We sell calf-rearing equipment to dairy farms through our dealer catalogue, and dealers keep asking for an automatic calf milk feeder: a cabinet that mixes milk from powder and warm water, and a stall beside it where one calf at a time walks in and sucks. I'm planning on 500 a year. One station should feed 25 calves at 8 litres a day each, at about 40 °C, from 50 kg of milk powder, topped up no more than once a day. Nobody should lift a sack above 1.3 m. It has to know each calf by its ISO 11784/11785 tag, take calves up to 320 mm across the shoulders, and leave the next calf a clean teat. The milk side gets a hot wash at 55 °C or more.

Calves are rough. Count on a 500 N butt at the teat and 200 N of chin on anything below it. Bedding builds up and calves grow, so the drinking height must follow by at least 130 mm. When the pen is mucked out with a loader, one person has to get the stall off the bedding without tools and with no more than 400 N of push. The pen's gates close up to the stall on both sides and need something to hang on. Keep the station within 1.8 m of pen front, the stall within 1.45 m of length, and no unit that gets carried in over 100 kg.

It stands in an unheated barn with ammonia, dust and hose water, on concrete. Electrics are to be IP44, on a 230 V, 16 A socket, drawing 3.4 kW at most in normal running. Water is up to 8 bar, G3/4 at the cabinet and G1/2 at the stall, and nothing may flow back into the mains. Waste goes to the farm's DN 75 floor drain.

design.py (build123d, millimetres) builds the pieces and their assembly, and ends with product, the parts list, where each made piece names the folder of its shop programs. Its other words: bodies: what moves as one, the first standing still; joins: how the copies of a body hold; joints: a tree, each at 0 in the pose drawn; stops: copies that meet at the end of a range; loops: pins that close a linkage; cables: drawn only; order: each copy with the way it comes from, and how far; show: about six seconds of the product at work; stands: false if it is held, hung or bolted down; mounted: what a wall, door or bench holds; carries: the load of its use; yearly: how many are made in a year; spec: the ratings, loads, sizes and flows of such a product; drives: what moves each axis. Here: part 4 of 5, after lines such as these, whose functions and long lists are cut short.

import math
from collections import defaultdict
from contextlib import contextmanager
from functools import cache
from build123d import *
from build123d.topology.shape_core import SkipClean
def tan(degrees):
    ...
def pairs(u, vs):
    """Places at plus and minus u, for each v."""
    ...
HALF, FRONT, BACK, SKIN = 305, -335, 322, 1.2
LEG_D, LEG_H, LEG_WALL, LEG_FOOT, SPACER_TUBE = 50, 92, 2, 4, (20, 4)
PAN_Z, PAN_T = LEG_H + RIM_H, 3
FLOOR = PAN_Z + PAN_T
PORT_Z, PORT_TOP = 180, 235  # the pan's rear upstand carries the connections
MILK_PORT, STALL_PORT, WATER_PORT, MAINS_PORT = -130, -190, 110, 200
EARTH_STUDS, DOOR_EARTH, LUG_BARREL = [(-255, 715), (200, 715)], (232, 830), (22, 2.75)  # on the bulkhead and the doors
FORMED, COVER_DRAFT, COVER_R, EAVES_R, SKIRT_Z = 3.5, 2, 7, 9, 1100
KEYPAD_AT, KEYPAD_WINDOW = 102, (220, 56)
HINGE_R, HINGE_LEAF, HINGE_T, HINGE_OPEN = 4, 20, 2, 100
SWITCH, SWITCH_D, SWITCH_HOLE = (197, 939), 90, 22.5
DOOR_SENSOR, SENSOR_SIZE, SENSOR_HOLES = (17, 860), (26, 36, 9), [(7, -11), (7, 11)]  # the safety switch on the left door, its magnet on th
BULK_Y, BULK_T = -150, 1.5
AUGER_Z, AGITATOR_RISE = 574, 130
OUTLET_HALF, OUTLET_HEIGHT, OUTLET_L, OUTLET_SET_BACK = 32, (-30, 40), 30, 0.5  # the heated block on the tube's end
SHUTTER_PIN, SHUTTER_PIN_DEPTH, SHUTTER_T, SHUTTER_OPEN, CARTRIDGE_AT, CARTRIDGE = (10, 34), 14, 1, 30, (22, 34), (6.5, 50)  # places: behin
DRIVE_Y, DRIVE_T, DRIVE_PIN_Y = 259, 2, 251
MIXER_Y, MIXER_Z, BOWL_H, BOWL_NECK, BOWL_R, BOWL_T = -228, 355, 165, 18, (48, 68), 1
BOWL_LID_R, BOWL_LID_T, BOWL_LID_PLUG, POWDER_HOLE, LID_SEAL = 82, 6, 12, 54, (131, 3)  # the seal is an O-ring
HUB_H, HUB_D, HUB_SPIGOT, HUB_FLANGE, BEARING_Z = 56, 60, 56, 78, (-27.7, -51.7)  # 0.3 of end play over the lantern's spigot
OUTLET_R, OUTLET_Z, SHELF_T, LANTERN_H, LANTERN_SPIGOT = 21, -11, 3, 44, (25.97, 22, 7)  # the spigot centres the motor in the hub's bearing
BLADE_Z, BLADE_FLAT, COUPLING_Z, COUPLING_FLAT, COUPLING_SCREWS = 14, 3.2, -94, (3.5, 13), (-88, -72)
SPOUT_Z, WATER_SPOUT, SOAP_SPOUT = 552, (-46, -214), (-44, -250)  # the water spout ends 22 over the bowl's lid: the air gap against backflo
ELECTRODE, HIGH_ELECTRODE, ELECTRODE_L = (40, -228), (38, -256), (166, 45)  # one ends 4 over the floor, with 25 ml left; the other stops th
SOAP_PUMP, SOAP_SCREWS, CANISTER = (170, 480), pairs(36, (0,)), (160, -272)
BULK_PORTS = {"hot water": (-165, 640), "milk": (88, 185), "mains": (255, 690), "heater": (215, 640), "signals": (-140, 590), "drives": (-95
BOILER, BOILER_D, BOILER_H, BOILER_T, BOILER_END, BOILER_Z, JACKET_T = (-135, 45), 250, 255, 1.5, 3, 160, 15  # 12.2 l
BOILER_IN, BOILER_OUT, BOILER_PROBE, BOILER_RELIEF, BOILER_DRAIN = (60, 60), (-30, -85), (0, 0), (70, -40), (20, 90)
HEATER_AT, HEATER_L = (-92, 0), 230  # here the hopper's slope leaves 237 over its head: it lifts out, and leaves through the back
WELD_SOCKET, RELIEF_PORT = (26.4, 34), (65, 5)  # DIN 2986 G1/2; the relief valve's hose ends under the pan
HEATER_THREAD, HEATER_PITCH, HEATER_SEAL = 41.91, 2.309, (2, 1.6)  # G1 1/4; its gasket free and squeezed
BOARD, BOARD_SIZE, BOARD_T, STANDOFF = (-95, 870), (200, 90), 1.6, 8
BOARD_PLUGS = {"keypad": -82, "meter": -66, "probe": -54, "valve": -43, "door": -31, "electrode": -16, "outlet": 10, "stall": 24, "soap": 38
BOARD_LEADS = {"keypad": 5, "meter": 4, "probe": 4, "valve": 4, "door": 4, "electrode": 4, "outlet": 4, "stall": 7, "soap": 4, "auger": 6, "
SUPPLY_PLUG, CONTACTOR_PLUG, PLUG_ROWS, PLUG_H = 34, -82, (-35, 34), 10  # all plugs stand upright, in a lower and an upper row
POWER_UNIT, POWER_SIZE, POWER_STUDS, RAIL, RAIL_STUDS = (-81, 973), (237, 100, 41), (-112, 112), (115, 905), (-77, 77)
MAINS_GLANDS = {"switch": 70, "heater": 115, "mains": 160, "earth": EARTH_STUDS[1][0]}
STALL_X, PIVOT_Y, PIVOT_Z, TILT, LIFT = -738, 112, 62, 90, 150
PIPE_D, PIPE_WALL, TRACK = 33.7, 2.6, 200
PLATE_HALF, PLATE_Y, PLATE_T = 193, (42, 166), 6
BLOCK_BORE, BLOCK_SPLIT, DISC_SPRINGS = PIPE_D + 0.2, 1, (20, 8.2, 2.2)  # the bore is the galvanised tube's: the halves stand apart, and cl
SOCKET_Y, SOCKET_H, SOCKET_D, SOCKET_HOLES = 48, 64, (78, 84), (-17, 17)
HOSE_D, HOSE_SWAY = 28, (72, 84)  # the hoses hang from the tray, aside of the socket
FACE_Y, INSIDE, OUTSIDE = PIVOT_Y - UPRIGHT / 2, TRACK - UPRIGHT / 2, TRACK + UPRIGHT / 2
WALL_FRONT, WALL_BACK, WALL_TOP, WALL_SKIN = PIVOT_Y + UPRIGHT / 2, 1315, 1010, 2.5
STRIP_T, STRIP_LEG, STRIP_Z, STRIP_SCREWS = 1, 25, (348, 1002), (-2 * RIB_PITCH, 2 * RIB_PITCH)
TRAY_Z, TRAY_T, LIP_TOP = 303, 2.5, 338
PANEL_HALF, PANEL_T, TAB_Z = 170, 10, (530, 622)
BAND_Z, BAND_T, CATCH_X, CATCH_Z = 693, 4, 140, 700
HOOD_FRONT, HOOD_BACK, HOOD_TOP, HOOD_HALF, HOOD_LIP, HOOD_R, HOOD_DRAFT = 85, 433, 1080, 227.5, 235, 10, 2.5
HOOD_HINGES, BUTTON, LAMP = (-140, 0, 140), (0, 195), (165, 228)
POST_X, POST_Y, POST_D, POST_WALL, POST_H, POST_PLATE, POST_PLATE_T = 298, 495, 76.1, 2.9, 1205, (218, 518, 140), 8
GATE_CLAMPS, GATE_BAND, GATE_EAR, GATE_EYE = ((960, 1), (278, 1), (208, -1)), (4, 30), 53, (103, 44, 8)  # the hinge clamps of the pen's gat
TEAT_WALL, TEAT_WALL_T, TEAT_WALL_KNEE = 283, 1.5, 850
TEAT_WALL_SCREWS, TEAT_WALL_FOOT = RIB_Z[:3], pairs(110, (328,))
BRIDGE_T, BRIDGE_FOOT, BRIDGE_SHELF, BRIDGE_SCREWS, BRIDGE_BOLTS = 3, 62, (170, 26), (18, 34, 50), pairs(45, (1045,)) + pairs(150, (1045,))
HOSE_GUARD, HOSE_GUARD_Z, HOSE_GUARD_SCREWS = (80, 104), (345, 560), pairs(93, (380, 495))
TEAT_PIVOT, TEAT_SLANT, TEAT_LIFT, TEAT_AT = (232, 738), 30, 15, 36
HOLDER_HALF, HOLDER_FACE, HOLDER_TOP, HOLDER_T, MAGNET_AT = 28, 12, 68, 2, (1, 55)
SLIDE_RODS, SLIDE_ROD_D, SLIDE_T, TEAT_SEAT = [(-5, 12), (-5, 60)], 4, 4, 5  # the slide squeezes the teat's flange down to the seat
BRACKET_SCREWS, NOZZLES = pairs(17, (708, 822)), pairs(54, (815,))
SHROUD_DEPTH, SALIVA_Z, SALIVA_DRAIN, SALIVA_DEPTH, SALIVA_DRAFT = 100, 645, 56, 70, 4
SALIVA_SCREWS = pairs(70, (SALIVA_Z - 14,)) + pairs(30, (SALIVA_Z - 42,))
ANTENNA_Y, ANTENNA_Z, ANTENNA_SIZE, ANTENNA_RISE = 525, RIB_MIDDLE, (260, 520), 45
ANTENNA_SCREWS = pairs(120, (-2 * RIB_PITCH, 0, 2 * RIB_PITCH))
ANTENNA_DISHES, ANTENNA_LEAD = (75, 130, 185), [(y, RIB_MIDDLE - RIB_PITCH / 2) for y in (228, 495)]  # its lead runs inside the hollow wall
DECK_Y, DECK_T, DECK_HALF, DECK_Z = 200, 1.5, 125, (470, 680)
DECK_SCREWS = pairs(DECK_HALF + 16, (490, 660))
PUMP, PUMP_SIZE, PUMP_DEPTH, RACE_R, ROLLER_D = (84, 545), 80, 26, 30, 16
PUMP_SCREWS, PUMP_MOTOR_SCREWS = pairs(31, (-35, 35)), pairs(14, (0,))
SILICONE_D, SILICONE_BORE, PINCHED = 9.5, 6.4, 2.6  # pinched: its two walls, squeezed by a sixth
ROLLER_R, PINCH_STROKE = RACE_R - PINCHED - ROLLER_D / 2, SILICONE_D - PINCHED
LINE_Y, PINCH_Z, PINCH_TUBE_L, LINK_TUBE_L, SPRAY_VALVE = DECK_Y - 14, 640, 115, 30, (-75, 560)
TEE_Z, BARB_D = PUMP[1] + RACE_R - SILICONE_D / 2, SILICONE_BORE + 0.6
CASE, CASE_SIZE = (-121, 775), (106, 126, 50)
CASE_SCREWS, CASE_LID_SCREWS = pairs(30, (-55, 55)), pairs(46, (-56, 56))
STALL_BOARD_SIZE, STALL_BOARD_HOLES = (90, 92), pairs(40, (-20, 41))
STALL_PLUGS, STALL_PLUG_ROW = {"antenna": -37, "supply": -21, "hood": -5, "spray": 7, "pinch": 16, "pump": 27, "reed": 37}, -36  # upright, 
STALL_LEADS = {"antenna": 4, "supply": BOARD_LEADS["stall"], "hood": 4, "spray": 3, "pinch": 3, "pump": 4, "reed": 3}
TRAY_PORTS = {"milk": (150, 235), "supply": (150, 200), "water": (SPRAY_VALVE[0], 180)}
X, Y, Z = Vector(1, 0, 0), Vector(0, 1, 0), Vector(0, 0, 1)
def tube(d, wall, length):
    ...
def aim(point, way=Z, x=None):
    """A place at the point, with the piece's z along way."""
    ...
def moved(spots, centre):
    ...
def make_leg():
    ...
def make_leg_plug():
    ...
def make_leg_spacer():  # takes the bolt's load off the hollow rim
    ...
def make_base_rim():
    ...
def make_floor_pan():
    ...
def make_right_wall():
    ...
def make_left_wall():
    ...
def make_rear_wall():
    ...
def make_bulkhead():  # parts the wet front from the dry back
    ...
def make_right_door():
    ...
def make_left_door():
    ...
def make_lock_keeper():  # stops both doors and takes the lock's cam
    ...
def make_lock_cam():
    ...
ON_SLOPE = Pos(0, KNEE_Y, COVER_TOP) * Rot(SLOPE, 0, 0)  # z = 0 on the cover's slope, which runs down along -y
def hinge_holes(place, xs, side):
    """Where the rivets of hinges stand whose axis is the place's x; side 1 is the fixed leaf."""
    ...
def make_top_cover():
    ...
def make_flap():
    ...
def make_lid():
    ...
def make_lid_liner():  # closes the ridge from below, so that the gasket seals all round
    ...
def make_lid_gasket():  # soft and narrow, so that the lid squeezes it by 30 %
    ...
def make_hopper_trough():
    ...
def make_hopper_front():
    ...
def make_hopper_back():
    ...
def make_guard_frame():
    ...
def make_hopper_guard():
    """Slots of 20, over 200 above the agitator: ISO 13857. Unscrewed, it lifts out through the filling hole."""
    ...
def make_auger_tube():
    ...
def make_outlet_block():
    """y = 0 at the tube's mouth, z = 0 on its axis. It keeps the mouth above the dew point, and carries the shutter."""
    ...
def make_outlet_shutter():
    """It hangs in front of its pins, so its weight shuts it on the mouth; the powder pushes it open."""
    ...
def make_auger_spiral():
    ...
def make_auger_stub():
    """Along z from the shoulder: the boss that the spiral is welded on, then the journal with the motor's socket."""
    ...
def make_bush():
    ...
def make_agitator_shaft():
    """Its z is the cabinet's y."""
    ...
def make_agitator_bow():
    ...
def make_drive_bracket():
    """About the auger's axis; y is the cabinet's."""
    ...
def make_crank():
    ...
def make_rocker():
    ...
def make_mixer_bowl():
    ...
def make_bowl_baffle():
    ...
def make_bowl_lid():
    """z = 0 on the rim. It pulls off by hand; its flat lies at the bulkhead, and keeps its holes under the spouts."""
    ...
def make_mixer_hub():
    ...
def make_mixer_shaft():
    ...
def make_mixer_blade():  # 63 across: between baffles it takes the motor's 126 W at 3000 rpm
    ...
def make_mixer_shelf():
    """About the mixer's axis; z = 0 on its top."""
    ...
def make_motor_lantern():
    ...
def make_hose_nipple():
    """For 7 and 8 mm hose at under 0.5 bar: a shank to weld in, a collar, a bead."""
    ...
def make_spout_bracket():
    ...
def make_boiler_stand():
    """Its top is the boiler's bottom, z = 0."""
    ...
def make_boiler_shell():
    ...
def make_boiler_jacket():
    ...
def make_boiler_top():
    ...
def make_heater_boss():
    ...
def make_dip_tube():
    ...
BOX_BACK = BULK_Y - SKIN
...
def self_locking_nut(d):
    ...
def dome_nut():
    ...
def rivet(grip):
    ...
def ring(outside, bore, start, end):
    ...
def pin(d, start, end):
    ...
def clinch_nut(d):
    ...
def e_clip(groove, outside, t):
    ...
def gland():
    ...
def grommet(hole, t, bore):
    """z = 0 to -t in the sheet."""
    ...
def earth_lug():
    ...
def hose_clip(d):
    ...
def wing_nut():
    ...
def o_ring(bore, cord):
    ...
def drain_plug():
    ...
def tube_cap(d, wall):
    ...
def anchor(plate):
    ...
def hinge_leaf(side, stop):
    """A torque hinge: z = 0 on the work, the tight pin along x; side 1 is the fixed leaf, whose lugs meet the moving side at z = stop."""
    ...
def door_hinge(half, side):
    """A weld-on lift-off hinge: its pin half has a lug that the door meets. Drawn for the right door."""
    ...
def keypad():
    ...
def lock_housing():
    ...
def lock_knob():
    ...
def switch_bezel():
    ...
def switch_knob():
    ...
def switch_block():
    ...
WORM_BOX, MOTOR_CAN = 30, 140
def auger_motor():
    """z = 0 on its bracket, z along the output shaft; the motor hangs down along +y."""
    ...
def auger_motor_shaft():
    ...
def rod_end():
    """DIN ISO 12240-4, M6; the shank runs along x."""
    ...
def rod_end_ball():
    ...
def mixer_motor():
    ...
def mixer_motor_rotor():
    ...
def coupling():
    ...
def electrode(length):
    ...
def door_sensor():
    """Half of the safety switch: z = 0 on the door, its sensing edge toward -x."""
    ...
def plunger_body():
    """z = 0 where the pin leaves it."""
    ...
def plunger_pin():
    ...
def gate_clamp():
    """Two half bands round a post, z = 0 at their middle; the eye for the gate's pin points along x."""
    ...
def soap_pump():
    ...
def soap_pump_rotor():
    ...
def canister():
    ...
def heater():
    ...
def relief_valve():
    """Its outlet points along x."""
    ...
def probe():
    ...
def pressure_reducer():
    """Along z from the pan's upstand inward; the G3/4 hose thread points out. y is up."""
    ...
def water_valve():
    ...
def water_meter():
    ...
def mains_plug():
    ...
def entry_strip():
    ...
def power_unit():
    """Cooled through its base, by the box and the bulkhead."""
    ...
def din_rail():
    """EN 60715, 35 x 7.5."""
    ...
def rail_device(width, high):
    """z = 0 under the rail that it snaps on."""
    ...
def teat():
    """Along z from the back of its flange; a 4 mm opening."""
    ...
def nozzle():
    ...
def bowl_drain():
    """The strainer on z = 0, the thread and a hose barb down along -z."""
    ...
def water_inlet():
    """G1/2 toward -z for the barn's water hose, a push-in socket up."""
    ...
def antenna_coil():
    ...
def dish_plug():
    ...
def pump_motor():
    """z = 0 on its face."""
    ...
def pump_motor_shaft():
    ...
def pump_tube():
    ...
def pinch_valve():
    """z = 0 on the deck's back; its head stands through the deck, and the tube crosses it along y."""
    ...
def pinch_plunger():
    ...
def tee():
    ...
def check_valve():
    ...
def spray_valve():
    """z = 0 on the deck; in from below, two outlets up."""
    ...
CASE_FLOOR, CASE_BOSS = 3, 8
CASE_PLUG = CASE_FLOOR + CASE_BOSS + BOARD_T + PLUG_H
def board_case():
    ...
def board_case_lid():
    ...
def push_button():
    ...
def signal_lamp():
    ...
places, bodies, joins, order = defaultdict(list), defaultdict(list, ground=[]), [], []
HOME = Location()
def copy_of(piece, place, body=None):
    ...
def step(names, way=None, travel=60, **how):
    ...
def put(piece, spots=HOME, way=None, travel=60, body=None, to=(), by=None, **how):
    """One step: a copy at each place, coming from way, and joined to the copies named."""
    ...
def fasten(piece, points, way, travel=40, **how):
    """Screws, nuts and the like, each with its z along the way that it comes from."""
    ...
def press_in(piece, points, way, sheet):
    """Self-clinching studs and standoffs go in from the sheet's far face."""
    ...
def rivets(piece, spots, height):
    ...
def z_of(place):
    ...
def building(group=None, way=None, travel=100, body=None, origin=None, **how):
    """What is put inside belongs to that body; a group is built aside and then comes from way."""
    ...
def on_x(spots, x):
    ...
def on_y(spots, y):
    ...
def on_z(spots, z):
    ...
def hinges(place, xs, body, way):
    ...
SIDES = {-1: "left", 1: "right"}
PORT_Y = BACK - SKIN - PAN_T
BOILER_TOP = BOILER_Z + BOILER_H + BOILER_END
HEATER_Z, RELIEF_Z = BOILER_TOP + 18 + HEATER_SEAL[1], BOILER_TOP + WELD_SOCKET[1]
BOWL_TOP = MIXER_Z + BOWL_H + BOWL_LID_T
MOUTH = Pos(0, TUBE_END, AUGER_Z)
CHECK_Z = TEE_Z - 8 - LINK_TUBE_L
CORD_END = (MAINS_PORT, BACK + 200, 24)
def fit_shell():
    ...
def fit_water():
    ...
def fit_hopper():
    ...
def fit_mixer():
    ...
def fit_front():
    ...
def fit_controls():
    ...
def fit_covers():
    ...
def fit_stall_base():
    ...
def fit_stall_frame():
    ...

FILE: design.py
def fit_teat_wall():
    with building("teat wall", path=[[0, 150, 0], [0, 0, 50], [0, 950, 0]]):
        wall = put("Teat wall")
        press_in("Stud M5x12", on_y(DECK_SCREWS, CALF_FACE), -Y, wall)
        press_in("Stud M4x10", on_y(moved(CASE_SCREWS, CASE), CALF_FACE), -Y, wall)
        fasten("Grommet 28", on_y([SALIVA_PORT], CALF_FACE), Y, to=wall, by="snap")
        put("Saliva bowl", ON_BOWL, Y, 120)
        drain, upward = ON_BOWL * Pos(0, SALIVA_DRAIN, -SALIVA_DEPTH), z_of(ON_BOWL)
        put("Bowl drain", drain * Pos(0, 0, 3), upward, 110)
        fasten("Lock nut M20", [drain.position], -upward)
        fasten("Hose clip 16", [drain.position - upward * 16], -upward)
        for piece, proud in (("Washer M5", 3), ("Button screw M5x12", 4)):
            for spot in on_y(SALIVA_SCREWS, BOWL_BACK + proud):
                put(piece, aim(spot, Y), path=[[0, 25, 0], [0, 0, 80]])
        fasten("Self-locking nut M5", on_y(SALIVA_SCREWS, TEAT_WALL), -Y)
        put("Hose guard", Pos(0, CALF_FACE, 0), Y, 120)
        fasten("Button screw M5x12", on_y(HOSE_GUARD_SCREWS, CALF_FACE + SKIN), Y)
        fasten("Self-locking nut M5", on_y(HOSE_GUARD_SCREWS, TEAT_WALL), -Y)
        put("Teat shroud", Pos(0, CALF_FACE, 0), Y, 150)
        target = (HOLDER * Pos(0, 80, TEAT_AT)).position
        put("Spray nozzle", [aim((x, CALF_FACE + 3, z), Y, Vector(-x, 0, target.Z - z).normalized()) for x, z in NOZZLES], Y, 40)
        fasten("Lock nut M10", on_y(NOZZLES, TEAT_WALL), -Y)
        with building("teat bracket", -Y):
            bracket = put("Teat bracket")
            fasten("Lock nut M8", [(CHEEK + HOLDER_T, *REED_AT)], X, to=bracket, by="weld")
        fasten("Button screw M5x16", on_y(BRACKET_SCREWS, CALF_FACE + 3), Y)
        fasten("Self-locking nut M5", on_y(BRACKET_SCREWS, TEAT_WALL - HOLDER_T), -Y, 80)
        put("Teat stop", aim((0, TEAT_WALL - HOLDER_T, REST_AT.Z), Y), -Y, 80, to=bracket, by="glue")
        along, up = Plane(HOLDER).y_dir, z_of(HOLDER)
        with building("teat holder", -along, 140, body="teat"):
            holder = put("Teat holder", HOLDER)
            put("Slide rod", [HOLDER * aim((0, y, z), X) for y, z in SLIDE_RODS], -X, 70, to=holder, by="weld")
            put("Magnet", HOLDER * aim((HOLDER_HALF - HOLDER_T, *MAGNET_AT), X), X, 10, to=holder, by="glue")
            seat = HOLDER * aim((0, HOLDER_FACE - HOLDER_T - TEAT_SEAT, TEAT_AT), Y)
            rubber = put("Teat", seat, -along, 130, to=holder, by="press")
            put("Teat plug", seat, -along, to=rubber, by="press")
            put("Teat slide", HOLDER * aim((0, HOLDER_FACE - HOLDER_T - TEAT_SEAT - 4, TEAT_AT), -Y), up, 70, body="teat slide")
        put("Nylon washer M6", [aim((side * (HOLDER_HALF + 0.2), *TEAT_PIVOT), side * X) for side in SIDES], -Y, 30)
        put("Teat pin", [aim((0, *spot), X) for spot in (TEAT_PIVOT, LIFT_STOP)], X, 90)
        put("E-clip 5", [aim((side * (CHEEK + HOLDER_T + 0.25), *spot), side * X, side * Z) for spot in (TEAT_PIVOT, LIFT_STOP) for side in SIDES], -Y, 20)
        put("Reed switch", aim((CHEEK, *REED_AT), X), X, 30)  # screwed in until it switches at two thirds of the lift
        fasten("Lock nut M8", [(CHEEK + HOLDER_T + 4, *REED_AT)], X, 30)
    fasten("Button screw M5x12", on_y(TEAT_WALL_FOOT, CALF_FACE), Y)
    fasten("Self-locking nut M5", on_y(TEAT_WALL_FOOT, TEAT_WALL - TRAY_T), -Y)
    for side in SIDES:
        fasten("Tapping screw 4.2x16", [(side * (INSIDE - TEAT_WALL_T), TEAT_WALL - 14, z) for z in TEAT_WALL_SCREWS], -side * X, 22)
    put("Hinge bridge", HOME, Z)
    fasten("Tapping screw 4.2x16", on_z(moved(pairs(TRACK, BRIDGE_SCREWS), (0, BRIDGE_Y)), WALL_TOP + BRIDGE_T), Z)
    fasten("Button screw M5x12", on_y(BRIDGE_BOLTS, BRIDGE_Y - TEAT_WALL_T), -Y)
    fasten("Self-locking nut M5", on_y(BRIDGE_BOLTS, BRIDGE_Y + BRIDGE_T), Y)
    coil = moved(COIL_SCREWS, (ANTENNA_Y, ANTENNA_Z))
    put("Antenna coil", aim((-INSIDE, coil[0][0], ANTENNA_Z), X), X)
    fasten("Tapping screw 4.2x16", on_x(coil, 3 - INSIDE), X)
    for side, piece in ((-1, "Antenna cover"), (1, "Neck pad")):
        on_wall = aim((side * INSIDE, ANTENNA_Y, ANTENNA_Z), -side * X)
        put(piece, on_wall, path=[[-side * 16, 0, 0], [0, 950, 0]])
        fasten("Tapping screw 4.2x16", on_x(moved(ANTENNA_SCREWS, (ANTENNA_Y, ANTENNA_Z)), side * (INSIDE - 3)), -side * X)
        if side < 0:
            dishes = [on_wall * dish for dish in antenna_dishes()]
            put("Dish plug", dishes, z_of(dishes[0]), 20, to=piece + "-1", by="snap")
    for side in SIDES:
        put("Edge strip", aim((side * TRACK, WALL_BACK, sum(STRIP_Z) / 2), side * Z, side * X), Y)
        fasten("Tapping screw 4.2x16", [(side * (INSIDE - STRIP_T), WALL_BACK - 13, sum(STRIP_Z) / 2 + z) for z in STRIP_SCREWS], -side * X)


def fit_valve_deck():
    """The pump sits in the tee's branch, and works as a syringe between the check valve and the pinch valve.

    Forward, with the pinch valve shut, it fills the branch from the mixer, or empties the mixer into the drain.
    Backward, with the pinch valve open, the check valve holds, and each stroke drives 10 ml from the branch out at the teat:
    milk to prompt a calf, or wash water, stroke after stroke. Between strokes the line to the teat stays full.
    """
    on_deck, behind = aim((PUMP[0], DECK_Y, PUMP[1]), -Y), DECK_Y + DECK_T
    in_line = on_deck * Pos(0, 0, HOSE_AT)
    with building("valve deck", -Y, 260):
        deck = put("Valve deck")
        fasten("Clinch nut M4", on_y(moved(PUMP_SCREWS, PUMP) + SPRAY_SCREWS, behind), Y, 10, to=deck, by="press")
        step([copy_of("Pump motor", on_deck * Pos(0, 0, -DECK_T)), copy_of("Pump motor shaft", on_deck * Pos(0, 0, -DECK_T), "pump rotor")], Y)
        fasten("Button screw M3x6", on_y(moved(PUMP_MOTOR_SCREWS, PUMP), DECK_Y), -Y)  # with thread locker
        with building("pump rotor", -Y, body="pump rotor"):
            rotor = put("Pump rotor", in_line)
            for x, y in ROLLER_SPOTS:
                put("Pump roller", in_line * Pos(x, y, 0), Vector(x, 0, y).normalized(), 30)
            put("Grooved pin 5x20", [in_line * Pos(x, y, -10) for x, y in ROLLER_SPOTS], -Y, 30, to=rotor, by="press")
        fasten("Set screw M4x8", [(PUMP[0] + 10.5, LINE_Y, PUMP[1])], X, 30, body="pump rotor")
        put("Pump housing", on_deck, -Y)
        hose = put("Pump tube", in_line, in_place="threaded")
        put("Pump cover", on_deck * Pos(0, 0, PUMP_DEPTH), -Y)
        fasten("Cap screw M4x35", on_y(moved(PUMP_SCREWS, PUMP), DECK_Y - PUMP_DEPTH - 3), -Y, 50)
        valve = aim((0, behind, PINCH_Z), -Y)
        step([copy_of("Pinch valve", valve), copy_of("Pinch plunger", valve, "pinch plunger")], Y)
        fasten("Button screw M3x6", on_y(PINCH_SCREWS, DECK_Y), -Y)
        branch = put("Tee", Pos(0, LINE_Y, TEE_Z), -X, 30, to=hose, by="press")
        link = put("Link tube", Pos(0, LINE_Y, CHECK_Z), -Z, 30, to=branch, by="press")
        put("Check valve", Pos(0, LINE_Y, CHECK_Z), -Z, 30, to=link, by="press")
        put("Pinch tube", Pos(0, LINE_Y, TEE_Z + 8), Z, 130, to=branch, by="press")
        put("Spray valve", aim((SPRAY_VALVE[0], DECK_Y, SPRAY_VALVE[1]), -Y), -Y)
        fasten("Button screw M4x10", on_y(SPRAY_SCREWS, DECK_Y - 2), -Y)
    fasten("Self-locking nut M5", on_y(DECK_SCREWS, TEAT_WALL - DECK_T), -Y)
    case = aim((CASE[0], TEAT_WALL, CASE[1]), -Y)
    put("Board case", case, -Y)
    fasten("Self-locking nut M4", on_y(moved(CASE_SCREWS, CASE), TEAT_WALL - CASE_FLOOR), -Y, 60)
    put("Stall board", case * Pos(0, 0, CASE_FLOOR + CASE_BOSS), -Y)
    fasten("Tapping screw 2.9x9.5", on_y(moved(STALL_BOARD_HOLES, CASE), TEAT_WALL - CASE_FLOOR - CASE_BOSS - BOARD_T), -Y)
    put("Board case lid", case * Pos(0, 0, CASE_SIZE[2] - 4), -Y)
    fasten("Button screw M4x10", on_y(moved(CASE_LID_SCREWS, CASE), TEAT_WALL - CASE_SIZE[2]), -Y)


def fit_hood():
    put("Service panel", aim((0, PANEL_Y + PANEL_T, TRAY_TOP), -Y), Z, 430, to="Tray-1", by="rests")
    put("Band", HOME, -Y, 90)
    with building("hood", Z, 400, body="hood"):
        put("Hood")
        put("Button collar", Pos(*BUTTON, HOOD_TOP), Z)
        put("Training button", Pos(*BUTTON, HOOD_TOP + 28), Z, 70)
        put("Signal lamp", Pos(*LAMP, HOOD_TOP), Z)
        fasten("Lock nut M16", on_z([BUTTON], HOOD_TOP - FORMED), -Z)
        fasten("Lock nut M12", on_z([LAMP], HOOD_TOP - FORMED), -Z)
    hinges(HOOD_HINGE, HOOD_HINGES, "hood", Z)
    rivets("Rivet 4x5", hinge_holes(HOOD_HINGE, HOOD_HINGES, 1), HINGE_T)
    with building(body="hood"):
        rivets("Rivet 4x5.5", hinge_holes(HOOD_HINGE, HOOD_HINGES, -1), HINGE_T)
    for side, name in SIDES.items():
        put("Hood catch", Pos(side * CATCH_X, FACE_Y - BAND_T - 2, CATCH_Z), -Y, body=f"{name} catch")
    fasten("Catch block", [(side * CATCH_X, FACE_Y - BAND_T, CATCH_Z) for side in SIDES], -Y)
    fasten("Button screw M4x16", on_y(BAND_SCREWS, FACE_Y - BAND_T - 8), -Y)


def fit_posts():
    for side, name in SIDES.items():
        foot = aim((side * POST_X, POST_Y, 0), Z, side * X)
        with building(f"{name} post", Y, 1000):
            plate = put("Post plate", foot)
            post = put("Post", foot * Pos(0, 0, POST_PLATE_T), Z, to=plate, by="weld")
            put("Post cap", aim((side * POST_X, POST_Y, POST_H), -Z), Z, to=post, by="press")
            for z, way in sorted(GATE_CLAMPS):
                put("Gate clamp", aim((side * POST_X, POST_Y, z), way * Z, side * X), Z, POST_H, to=post, by="clamp")
        put("Post anchor", [foot * Pos(x, y, POST_PLATE_T) for x, y in post_anchors()], Z, 20)


fit_shell()
fit_water()
fit_hopper()
fit_mixer()
fit_front()
fit_controls()
fit_covers()
with building(origin=Pos(STALL_X, 0, 0)):
    fit_stall_base()
    with building(body="stall"):
        fit_stall_frame()
        fit_teat_wall()
        fit_valve_deck()
        fit_hood()
    fit_posts()


# ================================================================ Cables and hoses
cables = []
CORD, SIGNAL, EARTH, HOSE = "black rubber", "grey plastic", "#9bc53d plastic", "white rubber"


def run(body, d, *corners):
    """Points along straight runs, joined by bends of a little over three diameters."""
    corners = [Vector(c) + Vector(0 if body in ("ground", "left door", "right door") else STALL_X, 0, 0) for c in corners]
    ways = [(b - a).normalized() for a, b in zip(corners, corners[1:])]
    points = [(corners[0], ways[0])]
    for corner, before, after in zip(corners[1:], ways, ways[1:]):
        reach = 3.3 * d * tan(before.get_angle(after) / 2)
        points += [(corner - before * reach, before), (corner + after * reach, after)]
    points.append((corners[-1], ways[-1]))
    return [[body, [round(v, 1) for v in at], [round(v, 3) for v in way]] for k, (at, way) in enumerate(points) if k == 0 or (at - points[k - 1][0]).length > 1]


def cable(d, finish, *parts):
    """Each part is a body and the corners that the cable takes on it."""
    cables.append({"d": d, "finish": finish, "through": [point for body, *corners in parts for point in run(body, d, *corners)]})


def from_board(plug, down_to=775):
    x, z = BOARD[0] + BOARD_PLUGS[plug], BOARD[1] + PLUG_ROWS[0]
    return (x, PLUG_Y, z), (x, LEAD_Y, z), (x, LEAD_Y, down_to)


def through(port, dx, dz, y):
    """Down the bulkhead and back through one of its grommets."""
    x, z = BULK_PORTS[port][0] + dx, BULK_PORTS[port][1] + dz
    return (x, PLUG_Y, z + 50), (x, PLUG_Y, z), (x, y, z)


def from_case(plug, down_to):
    x, y = CASE[0] + STALL_PLUGS[plug], TEAT_WALL - CASE_PLUG
    return (x, y, CASE[1] + STALL_PLUG_ROW), (x, y, down_to)


def wire_mains():
    y, low, high = BULK_Y - 40, RAIL[1] - 42, RAIL[1] + 42
    switch, heater, mains, _ = MAINS_GLANDS.values()
    (mx, mz), (hx, hz), (head,) = BULK_PORTS["mains"], BULK_PORTS["heater"], moved([HEATER_AT], BOILER)
    cable(9, CORD, ("ground", CORD_END, (MAINS_PORT, BACK + 90, CORD_END[2]), (MAINS_PORT, BACK + 90, PORT_Z), (MAINS_PORT, -40, PORT_Z), (mx, -100, PORT_Z + 40), (mx, -100, mz), (mx, y, mz), (mains, y, mz), (mains, y, low)))
    cable(9, CORD, ("ground", (heater, y, low), (heater, y, hz), (hx, y, hz), (hx, -100, hz), (hx, -100, 520), (head[0], -100, 520), (head[0], -30, HEATER_Z + 45), (head[0], head[1] - 38, HEATER_Z + 45)))
    cable(9, CORD, ("ground", (switch, y, low), (switch, y, 730), (150, -280, 730), (262, -285, 730), (262, -285, 680)),
          ("right door", (SWITCH[0], -305, 700), (SWITCH[0], -305, SWITCH[1] - 32)))
    for start, end, depth, top in ((mains, switch + 8, 25, 985), (switch + 8, heater + 7, 42, 970)):
        cable(4, CORD, ("ground", *[(x, BULK_Y - depth, z) for x, z in ((start, high), (start, top), (end, top), (end, high))]))
    cable(4, CORD, ("ground", (switch - 8, BULK_Y - 20, high), (switch - 8, BULK_Y - 20, 965), (POWER_UNIT[0] + POWER_SIZE[0] / 2 - 14, BULK_Y - 20, 965)))
    x, z = BOARD[0] + SUPPLY_PLUG, BOARD[1] + PLUG_ROWS[1]
    cable(7, SIGNAL, ("ground", (x, PLUG_Y, z), (x, BULK_Y - 70, z), (x, BULK_Y - 70, POWER_UNIT[1] - 15), (x, BOX_BACK - POWER_SIZE[2], POWER_UNIT[1] - 15)))
    x = BOARD[0] + CONTACTOR_PLUG
    cable(3, SIGNAL, ("ground", (x, PLUG_Y, z), (x, BULK_Y - 52, z), (x, BULK_Y - 52, 978), (40, BULK_Y - 52, 978), (heater - 10, BULK_Y - 33, 978), (heater - 10, BULK_Y - 33, high)))


def wire_earth():
    ((left, z), (right, _)), (door_x, door_z), (reach, high) = EARTH_STUDS, DOOR_EARTH, LUG_BARREL
    wall, door, gland, terminal = BULK_Y - high, FRONT + SKIN + 1 + high, BULK_Y - 40, MAINS_GLANDS["mains"] + 10
    cable(4.5, EARTH, ("ground", (terminal, BULK_Y - 25, RAIL[1] - 42), (terminal, BULK_Y - 25, 845), (right, gland, 822), (right, gland, 764), (right, wall, 748), (right, wall, z + reach)))
    cable(4, EARTH, ("ground", (left, wall, z + reach), (left, wall, 770), (-275, -230, 790), (-275, -285, 700)),
          ("left door", (-door_x, -320, 740), (-door_x, door, 780), (-door_x, door, door_z - reach)))
    cable(3, EARTH, ("right door", (SWITCH[0] + 15, -318, SWITCH[1] - 32), (SWITCH[0] + 15, -318, 895), (door_x, door, 872), (door_x, door, door_z + reach)))


def wire_cabinet():
    end = (ON_SLOPE * Pos(-105, 6 - KEYPAD_AT, -15)).position
    x = BOARD[0] + BOARD_PLUGS["keypad"]
    cable(BOARD_LEADS["keypad"], SIGNAL, ("ground", *from_board("keypad"), (x, end.Y, 775), (x, end.Y, end.Z), end))
    x, z, y = BOARD[0] + BOARD_PLUGS["door"], DOOR_SENSOR[1], FRONT + SKIN + 1 + SENSOR_SIZE[2] / 2
    cable(BOARD_LEADS["door"], SIGNAL, ("ground", *from_board("door", 760), (x, -235, 760), (-255, -245, 760), (-255, -285, 690)),
          ("left door", (-210, -318, 735), (-210, y, 790), (-210, y, z), (-DOOR_SENSOR[0] - SENSOR_SIZE[0] / 2, y, z)))
    meter, valve = PORT_Y - 154, PORT_Y - 101
    x = BULK_PORTS["signals"][0]
    cable(BOARD_LEADS["meter"], SIGNAL, ("ground", *from_board("meter"), *through("signals", -5, -2, -128), (x - 5, -128, 240), (30, -128, 240), (30, meter, 240), (WATER_PORT, meter, 240), (WATER_PORT, meter, PORT_Z + 24)))
    probe = moved([BOILER_PROBE], BOILER)[0]
    cable(BOARD_LEADS["probe"], SIGNAL, ("ground", *from_board("probe"), *through("signals", 0, -2, -90), (*probe, 560), (*probe, BOILER_TOP + 30.4)))
    cable(BOARD_LEADS["valve"], CORD, ("ground", *from_board("valve"), *through("signals", 5, -2, -128), (x + 5, -128, 290), (30, -128, 290), (30, valve, 290), (WATER_PORT, valve, 290), (WATER_PORT, valve, PORT_Z + 80)))
    can, x = DRIVE_Y + DRIVE_T + WORM_BOX / 2, BULK_PORTS["drives"][0]
    cable(BOARD_LEADS["auger"], CORD, ("ground", *from_board("auger"), *through("drives", 6.5, -2, -124), (x + 6.5, -124, 390), (25, -124, 390), (25, 210, 390), (0, can, 390), (0, can, AUGER_Z - MOTOR_CAN)))
    pump, z = SOAP_PUMP
    cable(BOARD_LEADS["soap"], CORD, ("ground", *from_board("soap"), *through("drives", 0.5, -2, -134), (x + 0.5, -134, 440), (100, -134, 440), (120, -55, 440), (pump, -55, z), (pump, BULK_Y + 62, z)))
    cable(BOARD_LEADS["mixer"], CORD, ("ground", *from_board("mixer", 780), (-45, -184, 715), (-122, -184, 655), (-122, -184, 300), (-122, MIXER_Y, 170), (-28, MIXER_Y, 170)))
    x, head = BOARD[0] + BOARD_PLUGS["electrode"], BOWL_TOP + 22
    cable(BOARD_LEADS["electrode"], SIGNAL, ("ground", *from_board("electrode", 735), (x, ELECTRODE[1], 700), (*ELECTRODE, 700), (*ELECTRODE, head)))
    cable(2, SIGNAL, ("ground", (ELECTRODE[0], ELECTRODE[1] - 4, head), (ELECTRODE[0], ELECTRODE[1] - 4, head + 10), (*HIGH_ELECTRODE, head + 10), (*HIGH_ELECTRODE, head)))
    x, (_, y, z) = BOARD[0] + BOARD_PLUGS["outlet"], (MOUTH * Pos(0, *CARTRIDGE_AT)).position
    cable(BOARD_LEADS["outlet"], CORD, ("ground", *from_board("outlet"), (x, y, 745), (x, y, z), (-OUTLET_HALF, y, z)))
    x, y = TRAY_PORTS["supply"]
    cable(STALL_LEADS["supply"], SIGNAL, ("ground", *from_board("stall"), *through("drives", -6, -2, -114), (-101, -114, 215), (40, -114, 215), (40, 215, 215), (STALL_PORT, 215, 215), (STALL_PORT, 280, PORT_Z),
                      (STALL_PORT, 385, PORT_Z), (-170, 385, 70), (-60, 385, 70), (-60, 385, 262), (-335, 385, 262), (-380, 340, 262)),
          ("stall", (x + 45, y, 268), (x, y, 268), (x, y, 360), (60, TEAT_WALL - CASE_PLUG, 360), *from_case("supply", 360)[::-1]))


def wire_stall():
    y, x, ((near, z), (far, _)) = TEAT_WALL - CASE_PLUG, CASE[0] + STALL_PLUGS["antenna"], ANTENNA_LEAD
    cable(STALL_LEADS["antenna"], SIGNAL, ("stall", *from_case("antenna", 690), (x, near, 650), (x, near, z), (-TRACK - 8, near, z), (-TRACK - 8, far, z), (-INSIDE, far, z)))
    x = CASE[0] + STALL_PLUGS["hood"]
    cable(STALL_LEADS["hood"], SIGNAL, ("stall", *from_case("hood", 695), (x, 222, 695), (x, 222, 850), (x, 422, 1040), (x + 40, 422, 1050)),
          ("hood", (80, 418, 1064), (LAMP[0] - 20, 418, 1064), (LAMP[0], 280, 1040), (*LAMP, 1040), (*LAMP, HOOD_TOP - 14)))
    cable(3, SIGNAL, ("hood", (LAMP[0] - 4, LAMP[1] - 3, HOOD_TOP - 14), (LAMP[0] - 4, LAMP[1] - 3, 1035), (*BUTTON, 1035), (*BUTTON, HOOD_TOP - 20)))
    x, coil = CASE[0] + STALL_PLUGS["spray"], DECK_Y - 42
    cable(STALL_LEADS["spray"], CORD, ("stall", *from_case("spray", 695), (x, coil, 695), (x, coil, 605), (SPRAY_VALVE[0], coil, 605), (SPRAY_VALVE[0], coil, SPRAY_VALVE[1] + 15)))
    cable(STALL_LEADS["pinch"], CORD, ("stall", *from_case("pinch", PINCH_Z), (-60, DECK_Y + 35, PINCH_Z), (-18, DECK_Y + 35, PINCH_Z)))
    cable(STALL_LEADS["pump"], CORD, ("stall", *from_case("pump", PUMP[1]), (PUMP[0] - 17, y, PUMP[1])))
    cable(STALL_LEADS["reed"], SIGNAL, ("stall", *from_case("reed", 685), (80, y, 685), (80, *REED_AT), (CHEEK + 26, *REED_AT)))


def lay_hoses():
    inlet, outlet = moved([BOILER_IN, BOILER_OUT], BOILER)
    z = BULK_PORTS["hot water"][1]
    cable(12, HOSE, ("ground", (WATER_PORT, PORT_Y - 180, PORT_Z), (WATER_PORT, 70, PORT_Z), (WATER_PORT, 70, 500), (*inlet, 500), (*inlet, BOILER_TOP + 11), (*inlet, BOILER_TOP + 4)))
    cable(12, HOSE, ("ground", (*outlet, BOILER_TOP + 4), (*outlet, BOILER_TOP + 11), (*outlet, z), (outlet[0], WATER_SPOUT[1], z), (*WATER_SPOUT, z), (*WATER_SPOUT, SPOUT_Z + 4)))
    (x, y), z = moved([BOILER_RELIEF], BOILER)[0], RELIEF_Z + 24
    cable(12, HOSE, ("ground", (x + 34, y, z), (*RELIEF_PORT, z), (*RELIEF_PORT, PAN_Z - 20)))
    x, barb, y = SOAP_PUMP[0], SOAP_PUMP[1] - 42, BULK_Y - 14
    cable(6, HOSE, ("ground", (*CANISTER, FLOOR + 3), (*CANISTER, 385), (x + 15, y, 385), (x + 15, y, barb)))
    cable(6, HOSE, ("ground", (x - 15, y, barb), (x - 15, y, 410), (110, SOAP_SPOUT[1], 410), (110, SOAP_SPOUT[1], 655), (*SOAP_SPOUT, 655), (*SOAP_SPOUT, SPOUT_Z - 4)))
    (x, z), port, nipple = BULK_PORTS["milk"], TRAY_PORTS["milk"], MIXER_Z + OUTLET_Z
    cable(11, HOSE, ("ground", (HUB_D / 2 + 23, MIXER_Y, nipple), (x + 3, MIXER_Y, nipple), (x, -205, z), (x, -80, z), (20, 20, z), (20, 245, PORT_Z), (MILK_PORT, 245, PORT_Z), (MILK_PORT, 415, PORT_Z),
                     (MILK_PORT, 415, 90), (-30, 415, 90), (-30, 415, 250), (-330, 415, 250), (-385, 360, 250)),
          ("stall", (port[0] + 55, port[1], 260), (*port, 260), (*port, 410), (0, LINE_Y, 410), (0, LINE_Y, CHECK_Z - 42)))
    barb, out = [(HOLDER * Pos(0, HOLDER_FACE - HOLDER_T - reach, TEAT_AT)).position for reach in (35, 38)]
    top = TEE_Z + 8 + PINCH_TUBE_L  # the next two lines carry on the pinch tube and the pump tube, each in one length
    cable(9.5, HOSE, ("teat", barb, out), ("stall", (0, LINE_Y - 12, 752), (0, LINE_Y - 12, 750)), ("stall", (0, LINE_Y, top + 2), (0, LINE_Y, top)))
    z = PUMP[1] - HOSE_R
    cable(9.5, HOSE, ("stall", (PUMP[0] - PUMP_SIZE / 2 - 6, LINE_Y, z), (6, LINE_Y, z), (6, DRAINS[0][1], 448), (*DRAINS[0], 390), (*DRAINS[0], TRAY_TOP)))
    z = SALIVA_PORT[1]
    barb, knee = [(ON_BOWL * Pos(0, SALIVA_DRAIN, -SALIVA_DEPTH - below)).position for below in (14, 116)]
    cable(16, HOSE, ("stall", barb, (0, knee.Y, z), (0, 245, z), (*DRAINS[1], z - 8), (*DRAINS[1], TRAY_TOP)))
    x, z = SPRAY_VALVE
    cable(10, HOSE, ("stall", (*TRAY_PORTS["water"], TRAY_TOP + 26), (*TRAY_PORTS["water"], 380), (x, LINE_Y, 480), (x, LINE_Y, z - 40)))
    (left, high), (right, _), barb = *NOZZLES, CALF_FACE - 21
    cable(4, HOSE, ("stall", (x - 9, LINE_Y, z + 34), (x - 9, LINE_Y, 690), (left, 215, 760), (left, 215, high), (left, barb, high)))
    cable(4, HOSE, ("stall", (x + 9, LINE_Y, z + 34), (x + 9, LINE_Y, 850), (right, LINE_Y, 850), (right, 235, high), (right, barb, high)))


def hang_drain_hoses():
    """From the stubs under the tray into the floor drain; they bend as the stall tips."""
    for x, drain in zip(SOCKET_HOLES, DRAINS):
        cable(HOSE_D, CORD, ("ground", *[(STALL_X + x, SOCKET_Y, SOCKET_H + z) for z in (4 - SOCKET_H, 10)]), ("stall", (*drain, TRAY_Z - 28), (*drain, TRAY_Z)))


wire_mains()
wire_earth()
wire_cabinet()
wire_stall()
lay_hoses()
hang_drain_hoses()


def copies(piece, shape):
    return [place * shape for place in places[piece]]


if __name__ == "__main__":
    assembly = Compound(children=[
        *copies("Floor pan", make_floor_pan()),  # Floor pan
        *copies("Base rim", make_base_rim()),  # Base rim
        *copies("Leg spacer", make_leg_spacer()),  # Leg spacer
        *copies("Leg", make_leg()),  # Leg
        *copies("Leg plug", make_leg_plug()),  # Leg plug
        *copies("Bulkhead", make_bulkhead()),  # Bulkhead
        *copies("Left wall", make_left_wall()),  # Left wall
        *copies("Right wall", make_right_wall()),  # Right wall
        *copies("Rear wall", make_rear_wall()),  # Rear wall
        *copies("Left door", make_left_door()),  # Left door
        *copies("Right door", make_right_door()),  # Right door

        *copies("Lock keeper", make_lock_keeper()),  # Lock keeper
        *copies("Lock cam", make_lock_cam()),  # Lock cam
        *copies("Top cover", make_top_cover()),  # Top cover
        *copies("Keypad flap", make_flap()),  # Keypad flap
        *copies("Hopper lid", make_lid()),  # Hopper lid
        *copies("Lid liner", make_lid_liner()),  # Lid liner
        *copies("Lid gasket", make_lid_gasket()),  # Lid gasket
        *copies("Hopper trough", make_hopper_trough()),  # Hopper trough
        *copies("Hopper front", make_hopper_front()),  # Hopper front
        *copies("Hopper back", make_hopper_back()),  # Hopper back
        *copies("Guard frame", make_guard_frame()),  # Guard frame
        *copies("Hopper guard", make_hopper_guard()),  # Hopper guard
        *copies("Auger tube", make_auger_tube()),  # Auger tube
        *copies("Outlet block", make_outlet_block()),  # Outlet block
        *copies("Outlet shutter", make_outlet_shutter()),  # Outlet shutter
        *copies("Auger spiral", make_auger_spiral()),  # Auger spiral
        *copies("Auger stub", make_auger_stub()),  # Auger stub
        *copies("Bush", make_bush()),  # Bush
        *copies("Agitator shaft", make_agitator_shaft()),  # Agitator shaft
        *copies("Agitator bow", make_agitator_bow()),  # Agitator bow
        *copies("Drive bracket", make_drive_bracket()),  # Drive bracket
        *copies("Crank", make_crank()),  # Crank
        *copies("Rocker", make_rocker()),  # Rocker
        *copies("Mixer bowl", make_mixer_bowl()),  # Mixer bowl
        *copies("Bowl baffle", make_bowl_baffle()),  # Bowl baffle
        *copies("Bowl lid", make_bowl_lid()),  # Bowl lid
        *copies("Mixer hub", make_mixer_hub()),  # Mixer hub
        *copies("Mixer shaft", make_mixer_shaft()),  # Mixer shaft
        *copies("Mixer blade", make_mixer_blade()),  # Mixer blade
        *copies("Mixer shelf", make_mixer_shelf()),  # Mixer shelf
        *copies("Motor lantern", make_motor_lantern()),  # Motor lantern
        *copies("Hose nipple", make_hose_nipple()),  # Hose nipple
        *copies("Spout bracket", make_spout_bracket()),  # Spout bracket
        *copies("Boiler stand", make_boiler_stand()),  # Boiler stand
        *copies("Boiler shell", make_boiler_shell()),  # Boiler shell
        *copies("Boiler top", make_boiler_top()),  # Boiler top
        *copies("Heater boss", make_heater_boss()),  # Heater boss
        *copies("Dip tube", make_dip_tube()),  # Dip tube
        *copies("Boiler jacket", make_boiler_jacket()),  # Boiler jacket
        *copies("Control box", make_control_box()),  # Control box
        *copies("Control box side", make_control_box_side()),  # Control box side
        *copies("Control box lid", make_control_box_lid()),  # Control box lid
        *copies("Control box gasket", make_control_box_gasket()),  # Control box gasket
        *copies("Main board", make_main_board()),  # Main board
        *copies("Floor plate", make_floor_plate()),  # Floor plate
        *copies("Pivot lug", make_pivot_lug()),  # Pivot lug
        *copies("Pivot cheek", make_pivot_cheek()),  # Pivot cheek
        *copies("Pivot block", make_pivot_block()),  # Pivot block
        *copies("Block cover", make_block_cover()),  # Block cover
        *copies("Pivot tube", make_pivot_tube()),  # Pivot tube
        *copies("Stop finger", make_stop_finger()),  # Stop finger
        *copies("Catch arm", make_catch_arm()),  # Catch arm
        *copies("Front leg", make_front_leg()),  # Front leg
        *copies("Drain socket", make_drain_socket()),  # Drain socket
        *copies("Drain stub", make_drain_stub()),  # Drain stub
        *copies("Tray", make_tray()),  # Tray
        *copies("Left upright", make_left_upright()),  # Left upright
        *copies("Right upright", make_right_upright()),  # Right upright
        *copies("Tie sleeve", make_tie_sleeve()),  # Tie sleeve
        *copies("Wall lip", make_wall_lip()),  # Wall lip
        *copies("Top bar", make_top_bar()),  # Top bar
        *copies("Panel tab", make_panel_tab()),  # Panel tab
        *copies("Left rail", make_left_rail()),  # Left rail
        *copies("Right rail", make_right_rail()),  # Right rail
        *copies("Inner skin", make_inner_skin()),  # Inner skin
        *copies("Outer skin", make_outer_skin()),  # Outer skin
        *copies("Long rib", make_long_rib()),  # Long rib
        *copies("Short rib", make_short_rib()),  # Short rib
        *copies("Wall sill", make_wall_sill()),  # Wall sill
        *copies("Wall cap", make_wall_cap()),  # Wall cap
        *copies("Slant trim", make_slant_trim()),  # Slant trim
        *copies("Edge strip", make_edge_strip()),  # Edge strip
        *copies("Leg saddle", make_leg_saddle()),  # Leg saddle
        *copies("Cross tie", make_cross_tie()),  # Cross tie
        *copies("Leg sleeve", make_leg_sleeve()),  # Leg sleeve
        *copies("Rear leg", make_rear_leg()),  # Rear leg
        *copies("Service panel", make_service_panel()),  # Service panel
        *copies("Band", make_band()),  # Band
        *copies("Hood", make_hood()),  # Hood
        *copies("Hood catch", make_hood_catch()),  # Hood catch
        *copies("Catch block", make_catch_block()),  # Catch block
        *copies("Button collar", make_button_collar()),  # Button collar
        *copies("Teat wall", make_teat_wall()),  # Teat wall
        *copies("Hinge bridge", make_hinge_bridge()),  # Hinge bridge
        *copies("Hose guard", make_hose_guard()),  # Hose guard
        *copies("Teat bracket", make_teat_bracket()),  # Teat bracket
        *copies("Teat holder", make_teat_holder()),  # Teat holder
        *copies("Slide rod", make_slide_rod()),  # Slide rod
        *copies("Teat pin", make_teat_pin()),  # Teat pin
        *copies("Teat plug", make_teat_plug()),  # Teat plug
        *copies("Teat slide", make_teat_slide()),  # Teat slide
        *copies("Teat shroud", make_shroud()),  # Teat shroud
        *copies("Saliva bowl", make_saliva_bowl()),  # Saliva bowl
        *copies("Antenna cover", make_antenna_cover()),  # Antenna cover
        *copies("Neck pad", make_neck_pad()),  # Neck pad
        *copies("Valve deck", make_valve_deck()),  # Valve deck
        *copies("Pump housing", make_pump_housing()),  # Pump housing
        *copies("Pump rotor", make_pump_rotor()),  # Pump rotor
        *copies("Pump roller", make_pump_roller()),  # Pump roller
        *copies("Pump cover", make_pump_cover()),  # Pump cover
        *copies("Stall board", make_stall_board()),  # Stall board
        *copies("Post plate", make_post_plate()),  # Post plate
        *copies("Post", make_post()),  # Post
        *copies("Flap hinge base", hinge_leaf(1, HINGE_T)),  # Flap hinge base
        *copies("Flap hinge leaf", hinge_leaf(-1, HINGE_T)),  # Flap hinge leaf
        *copies("Lid hinge base", hinge_leaf(1, 0)),  # Lid hinge base
        *copies("Lid hinge leaf", hinge_leaf(-1, 0)),  # Lid hinge leaf
        *copies("Hood hinge base", hinge_leaf(1, 0)),  # Hood hinge base
        *copies("Hood hinge leaf", hinge_leaf(-1, 0)),  # Hood hinge leaf
        *copies("Left hinge pin", door_hinge("pin", -1)),  # Left hinge pin
        *copies("Left hinge socket", door_hinge("socket", -1)),  # Left hinge socket
        *copies("Right hinge pin", door_hinge("pin", 1)),  # Right hinge pin
        *copies("Right hinge socket", door_hinge("socket", 1)),  # Right hinge socket
        *copies("Keypad", keypad()),  # Keypad
        *copies("Lock housing", lock_housing()),  # Lock housing
        *copies("Lock knob", lock_knob()),  # Lock knob
        *copies("Switch bezel", switch_bezel()),  # Switch bezel
        *copies("Switch knob", switch_knob()),  # Switch knob
        *copies("Switch block", switch_block()),  # Switch block
        *copies("Door switch", door_sensor()),  # Door switch
        *copies("Door magnet", door_sensor()),  # Door magnet
        *copies("Auger motor", auger_motor()),  # Auger motor
        *copies("Auger motor shaft", auger_motor_shaft()),  # Auger motor shaft
        *copies("Rod end", rod_end()),  # Rod end
        *copies("Rod end ball", rod_end_ball()),  # Rod end ball
        *copies("Mixer motor", mixer_motor()),  # Mixer motor
        *copies("Mixer motor rotor", mixer_motor_rotor()),  # Mixer motor rotor
        *copies("Coupling", coupling()),  # Coupling
        *copies("Face seal seat", ring(24.7, 11, 0, 7)),  # Face seal seat
        *copies("Face seal ring", ring(20, 9.7, 0, BLADE_Z - BOWL_T)),  # Face seal ring
        *copies("Level electrode", electrode(ELECTRODE_L[0])),  # Level electrode
        *copies("Overflow electrode", electrode(ELECTRODE_L[1])),  # Overflow electrode
        *copies("Outlet heater", pin(CARTRIDGE[0], 0, CARTRIDGE[1])),  # Outlet heater
        *copies("Detergent pump", soap_pump()),  # Detergent pump
        *copies("Detergent pump rotor", soap_pump_rotor()),  # Detergent pump rotor
        *copies("Detergent canister", canister()),  # Detergent canister
        *copies("Heater", heater()),  # Heater
        *copies("Boiler probe", probe()),  # Boiler probe
        *copies("Relief valve", relief_valve()),  # Relief valve
        *copies("Drain plug", drain_plug()),  # Drain plug
        *copies("Weld socket G1/2", ring(WELD_SOCKET[0], 20.96, 0, WELD_SOCKET[1])),  # Weld socket G1/2
        *copies("Pressure reducer", pressure_reducer()),  # Pressure reducer
        *copies("Water valve", water_valve()),  # Water valve
        *copies("Water meter", water_meter()),  # Water meter
        *copies("Cable entry strip", entry_strip()),  # Cable entry strip
        *copies("Power unit", power_unit()),  # Power unit
        *copies("DIN rail", din_rail()),  # DIN rail
        *copies("Circuit breaker", rail_device(36, 72)),  # Circuit breaker
        *copies("Heater contactor", rail_device(36, 65)),  # Heater contactor
        *copies("Mains terminals", rail_device(30, 50)),  # Mains terminals
        *copies("Teat", teat()),  # Teat
        *copies("Reed switch", pin(8, 0, 26)),  # Reed switch
        *copies("Spray nozzle", nozzle()),  # Spray nozzle
        *copies("Bowl drain", bowl_drain()),  # Bowl drain
        *copies("Water inlet", water_inlet()),  # Water inlet
        *copies("Antenna coil", antenna_coil()),  # Antenna coil
        *copies("Dish plug", dish_plug()),  # Dish plug
        *copies("Pump motor", pump_motor()),  # Pump motor
        *copies("Pump motor shaft", pump_motor_shaft()),  # Pump motor shaft
        *copies("Pump tube", pump_tube()),  # Pump tube
        *copies("Pinch tube", tube(SILICONE_D, (SILICONE_D - SILICONE_BORE) / 2, PINCH_TUBE_L)),  # Pinch tube
        *copies("Link tube", tube(SILICONE_D, (SILICONE_D - SILICONE_BORE) / 2, LINK_TUBE_L)),  # Link tube
        *copies("Pinch valve", pinch_valve()),  # Pinch valve
        *copies("Pinch plunger", pinch_plunger()),  # Pinch plunger
        *copies("Tee", tee()),  # Tee
        *copies("Check valve", check_valve()),  # Check valve
        *copies("Spray valve", spray_valve()),  # Spray valve
        *copies("Board case", board_case()),  # Board case
        *copies("Board case lid", board_case_lid()),  # Board case lid
        *copies("Training button", push_button()),  # Training button
        *copies("Signal lamp", signal_lamp()),  # Signal lamp
        *copies("Mains plug", mains_plug()),  # Mains plug
        *copies("Plunger body", plunger_body()),  # Plunger body
        *copies("Plunger pin", plunger_pin()),  # Plunger pin
        *copies("Disc springs", ring(*DISC_SPRINGS[:2], 0, DISC_SPRINGS[2])),  # Disc springs
        *copies("Gate clamp", gate_clamp()),  # Gate clamp
        *copies("Leg foot", tube_cap(LEG_D, LEG_WALL)),  # Leg foot
        *copies("Post cap", tube_cap(POST_D, POST_WALL)),  # Post cap
        *copies("Post anchor", anchor(POST_PLATE_T)),  # Post anchor
        *copies("Anchor", anchor(PLATE_T)),  # Anchor
        *copies("Earth stud", stack((8, 0, 1), (5, 1, 10))),  # Earth stud
        *copies("Weld stud M4x16", stack((8, 0, 1), (4, 1, 17))),  # Weld stud M4x16
        *copies("Earth lug", earth_lug()),  # Earth lug
        *copies("Heater gasket", ring(54, 42, 0, HEATER_SEAL[0])),  # Heater gasket
        *copies("Hose clip", hose_clip(HOSE_D)),  # Hose clip
        *copies("Hose clip 12", hose_clip(12)),  # Hose clip 12
        *copies("Hose clip 16", hose_clip(16)),  # Hose clip 16
        *copies("Grooved pin 5x20", stack((5, 0, 16.5), (5.08, 16.5, 20))),  # Grooved pin 5x20
        *copies("Spring pin 3x24", ring(3, 1.8, 0, 24)),  # Spring pin 3x24
        *copies("Spring pin 3x16", ring(3, 1.8, 0, 16)),  # Spring pin 3x16
        *copies("Spring pin 4x30", ring(4, 2.4, 0, 30)),  # Spring pin 4x30
        *copies("Grommet 28", grommet(28, BULK_T, 23)),  # Grommet 28
        *copies("Grommet 10x2", grommet(10, 2, 6)),  # Grommet 10x2
        *copies("Grommet 20x3", grommet(20, 3, 11)),  # Grommet 20x3
        *copies("Grommet 20x2.5", grommet(20, 2.5, 11)),  # Grommet 20x2.5
        *copies("Lock nut M8", nut(8, 13, 4)),  # Lock nut M8
        *copies("Lock nut M10", nut(10, 14, 4)),  # Lock nut M10
        *copies("Lock nut M12", nut(12, 15, 4)),  # Lock nut M12
        *copies("Lock nut M16", nut(16, 19, 4)),  # Lock nut M16
        *copies("Lock nut M20", nut(20, 24, 6)),  # Lock nut M20
        *copies("Lock nut M22", nut(22, 27, 5)),  # Lock nut M22
        *copies("Lock nut G1/2", nut(20.96, 27, 6)),  # Lock nut G1/2
        *copies("Lock nut G3/4", nut(26.44, 32, 6)),  # Lock nut G3/4
        *copies("Bolt M10x55", hex_bolt(10, 55)),  # Bolt M10x55
        *copies("Bolt M10x16", hex_bolt(10, 16)),  # Bolt M10x16
        *copies("Bolt M8x85", hex_bolt(8, 85)),  # Bolt M8x85
        *copies("Bolt M8x60", hex_bolt(8, 60)),  # Bolt M8x60
        *copies("Bolt M8x12", hex_bolt(8, 12)),  # Bolt M8x12
        *copies("Bolt M6x20", hex_bolt(6, 20)),  # Bolt M6x20
        *copies("Bolt M6x12", hex_bolt(6, 12)),  # Bolt M6x12
        *copies("Cap screw M4x10", cap_screw(4, 10)),  # Cap screw M4x10
        *copies("Cap screw M4x35", cap_screw(4, 35)),  # Cap screw M4x35
        *copies("Cap screw M4x60", cap_screw(4, 60)),  # Cap screw M4x60
        *copies("Button screw M3x6", button_screw(3, 6)),  # Button screw M3x6
        *copies("Button screw M4x10", button_screw(4, 10)),  # Button screw M4x10
        *copies("Button screw M4x16", button_screw(4, 16)),  # Button screw M4x16
        *copies("Button screw M5x10", button_screw(5, 10)),  # Button screw M5x10
        *copies("Button screw M5x12", button_screw(5, 12)),  # Button screw M5x12
        *copies("Button screw M5x16", button_screw(5, 16)),  # Button screw M5x16
        *copies("Button screw M8x55", button_screw(8, 55)),  # Button screw M8x55
        *copies("Set screw M4x6", pin(4, -6, 0)),  # Set screw M4x6
        *copies("Set screw M4x8", pin(4, -8, 0)),  # Set screw M4x8
        *copies("Set screw M5x5", pin(5, -5, 0)),  # Set screw M5x5
        *copies("Set screw M5x8", pin(5, -8, 0)),  # Set screw M5x8
        *copies("Tapping screw 4.2x16", tapping_screw(4.2, 16)),  # Tapping screw 4.2x16
        *copies("Tapping screw 2.9x9.5", tapping_screw(2.9, 9.5)),  # Tapping screw 2.9x9.5
        *copies("Nut M5", nut(5)),  # Nut M5
        *copies("Nut M6", nut(6)),  # Nut M6
        *copies("Self-locking nut M4", self_locking_nut(4)),  # Self-locking nut M4
        *copies("Self-locking nut M5", self_locking_nut(5)),  # Self-locking nut M5
        *copies("Self-locking nut M8", self_locking_nut(8)),  # Self-locking nut M8
        *copies("Washer M5", ring(10, 5.3, 0, 1)),  # Washer M5
        *copies("Wave washer M5", ring(11, 5.3, 0, 0.5)),  # Wave washer M5
        *copies("Wing nut M5", wing_nut()),  # Wing nut M5
        *copies("O-ring 131x3", o_ring(*LID_SEAL)),  # O-ring 131x3
        *copies("Stud M5x16", pin(5, 0, 16)),  # Stud M5x16
        *copies("Clinch nut M4", clinch_nut(4)),  # Clinch nut M4
        *copies("Weld nut M6", nut(6)),  # Weld nut M6
        *copies("Weld nut M8", nut(8)),  # Weld nut M8
        *copies("Weld nut M10", nut(10)),  # Weld nut M10
        *copies("Weld nut M10 A2", nut(10)),  # Weld nut M10 A2
        *copies("Dome nut M6", dome_nut()),  # Dome nut M6
        *copies("Washer M6", ring(12, 6.4, 0, 1.6)),  # Washer M6
        *copies("Nylon washer M6", ring(12, 6.4, 0, 1.6)),  # Nylon washer M6
        *copies("Stud M5x12", pin(5, 0, 12)),  # Stud M5x12
        *copies("Stud M4x10", pin(4, 0, 10)),  # Stud M4x10
        *copies("Standoff M3x8", ring(4.2, 3, 0, 8)),  # Standoff M3x8
        *copies("Clinch nut M5", clinch_nut(5)),  # Clinch nut M5
        *copies("Rivet 4x5.5", rivet(5.5)),  # Rivet 4x5.5
        *copies("Rivet 4x5", rivet(5)),  # Rivet 4x5
        *copies("Link rod", pin(6, -96, 0)),  # Link rod
        *copies("E-clip 12", e_clip(12, 23, 1.3)),  # E-clip 12
        *copies("E-clip 5", e_clip(5, 11, 0.7)),  # E-clip 5
        *copies("Bearing inner ring", ring(15.1, 10, 0, 8)),  # Bearing inner ring
        *copies("Bearing outer ring", ring(26, 15.4, 0, 8)),  # Bearing outer ring
        *copies("Magnet", pin(5, 0, 2)),  # Magnet
        *copies("Teat stop", pin(12, -5, 0)),  # Teat stop
        *copies("Gland M16", gland()),  # Gland M16
    ])

STAINLESS, STEEL, ACETAL, ZINC = "stainless steel 304", "mild steel S235", "acetal (POM)", "zinc steel"
CLINCH_STEEL = "stainless steel 17-4PH"  # hardened, as clinch fasteners for stainless sheet are
GREEN, HOOD_GREY, LIGHT_GREY, DARK_GREY = "#10a75c plastic", "#77768a plastic", "#9b9c9f plastic", "#3b3d45 plastic"
BLACK, WHITE, YELLOW = "black plastic", "white plastic", "yellow plastic"


def made(folder, material, finish=None, **more):
    return {"folder": folder, "material": material, "finish": finish or material, **more}


def bought(name, finish=None, material=None, grams=None, **more):
    return {"bought": name, **{key: value for key, value in dict(finish=finish, material=material, grams=grams).items() if value}, **more}


def male(d, pitch, start, end, at=(0, 0)):
    return {"male": True, "d": d, "pitch": pitch, "from": [*at, start], "to": [*at, end]}


def female(d, pitch, start, end, at=(0, 0)):
    return {**male(d, pitch, start, end, at), "male": False}


def joint(name, kind, on, moves, at, axis, reach=None, **more):
    return {"name": name, "type": kind, "on": on, "moves": moves, "at": list(at), "axis": list(axis), **({"range": reach} if reach else {}), **more}


def in_stall(x, y, z):
    return Vector(STALL_X + x, y, z)


def stop(name, at, *between):
    return {"joint": name, "at": at, "between": list(between)}


CATCH_OPEN = 155
UNLOCKED, UNCAUGHT = {"lock": 90}, {"left catch": 90, "right catch": 90}
BOILER_PORTS = moved([BOILER_IN, BOILER_OUT], BOILER)
FLOWS = [
    {"of": "water", "bar": 0.5, "in": [*BOILER_PORTS[0], BOILER_TOP + 20], "out": [*BOILER_PORTS[1], BOILER_TOP + 20], "bore": 5},  # the boiler is open to the mixer
    {"of": "milk", "bar": 0.05, "in": [OUTLET_R, MIXER_Y, MIXER_Z + 5], "out": [HUB_D / 2 + 20, MIXER_Y, MIXER_Z + OUTLET_Z], "bore": 5},
    {"of": "milk", "bar": 0.3, "in": list(in_stall(0, LINE_Y, CHECK_Z - 38)), "out": list(in_stall(0, LINE_Y, TEE_Z + PINCH_TUBE_L)), "open": {"pinch valve": 0}, "shut": {"pinch valve": PINCH_STROKE}, "bore": 4},
]

product = {
    "name": "Automatic calf milk feeder with tilting stall",
    "yearly": 500,
    "pieces": {
        "Floor pan": made("floor_pan", STAINLESS),
        "Base rim": made("base_rim", "HDPE", GREEN),
        "Leg spacer": made("leg_spacer", STAINLESS),
        "Leg": made("leg", STAINLESS),
        "Leg plug": made("leg_plug", STAINLESS),
        "Bulkhead": made("bulkhead", STAINLESS),
        "Left wall": made("left_wall", STAINLESS),
        "Right wall": made("right_wall", STAINLESS),
        "Rear wall": made("rear_wall", STAINLESS),
        "Left door": made("left_door", STAINLESS),
        "Right door": made("right_door", STAINLESS),
        "Lock keeper": made("lock_keeper", STAINLESS),
        "Lock cam": made("lock_cam", STAINLESS),
        "Top cover": made("top_cover", "ASA", GREEN),
        "Keypad flap": made("keypad_flap", STAINLESS),
        "Hopper lid": made("hopper_lid", "ASA", GREEN),
        "Lid liner": made("lid_liner", "ASA", GREEN),
        "Lid gasket": made("lid_gasket", "foam", "black rubber"),
        "Hopper trough": made("hopper_trough", STAINLESS),
        "Hopper front": made("hopper_front", STAINLESS),
        "Hopper back": made("hopper_back", STAINLESS),
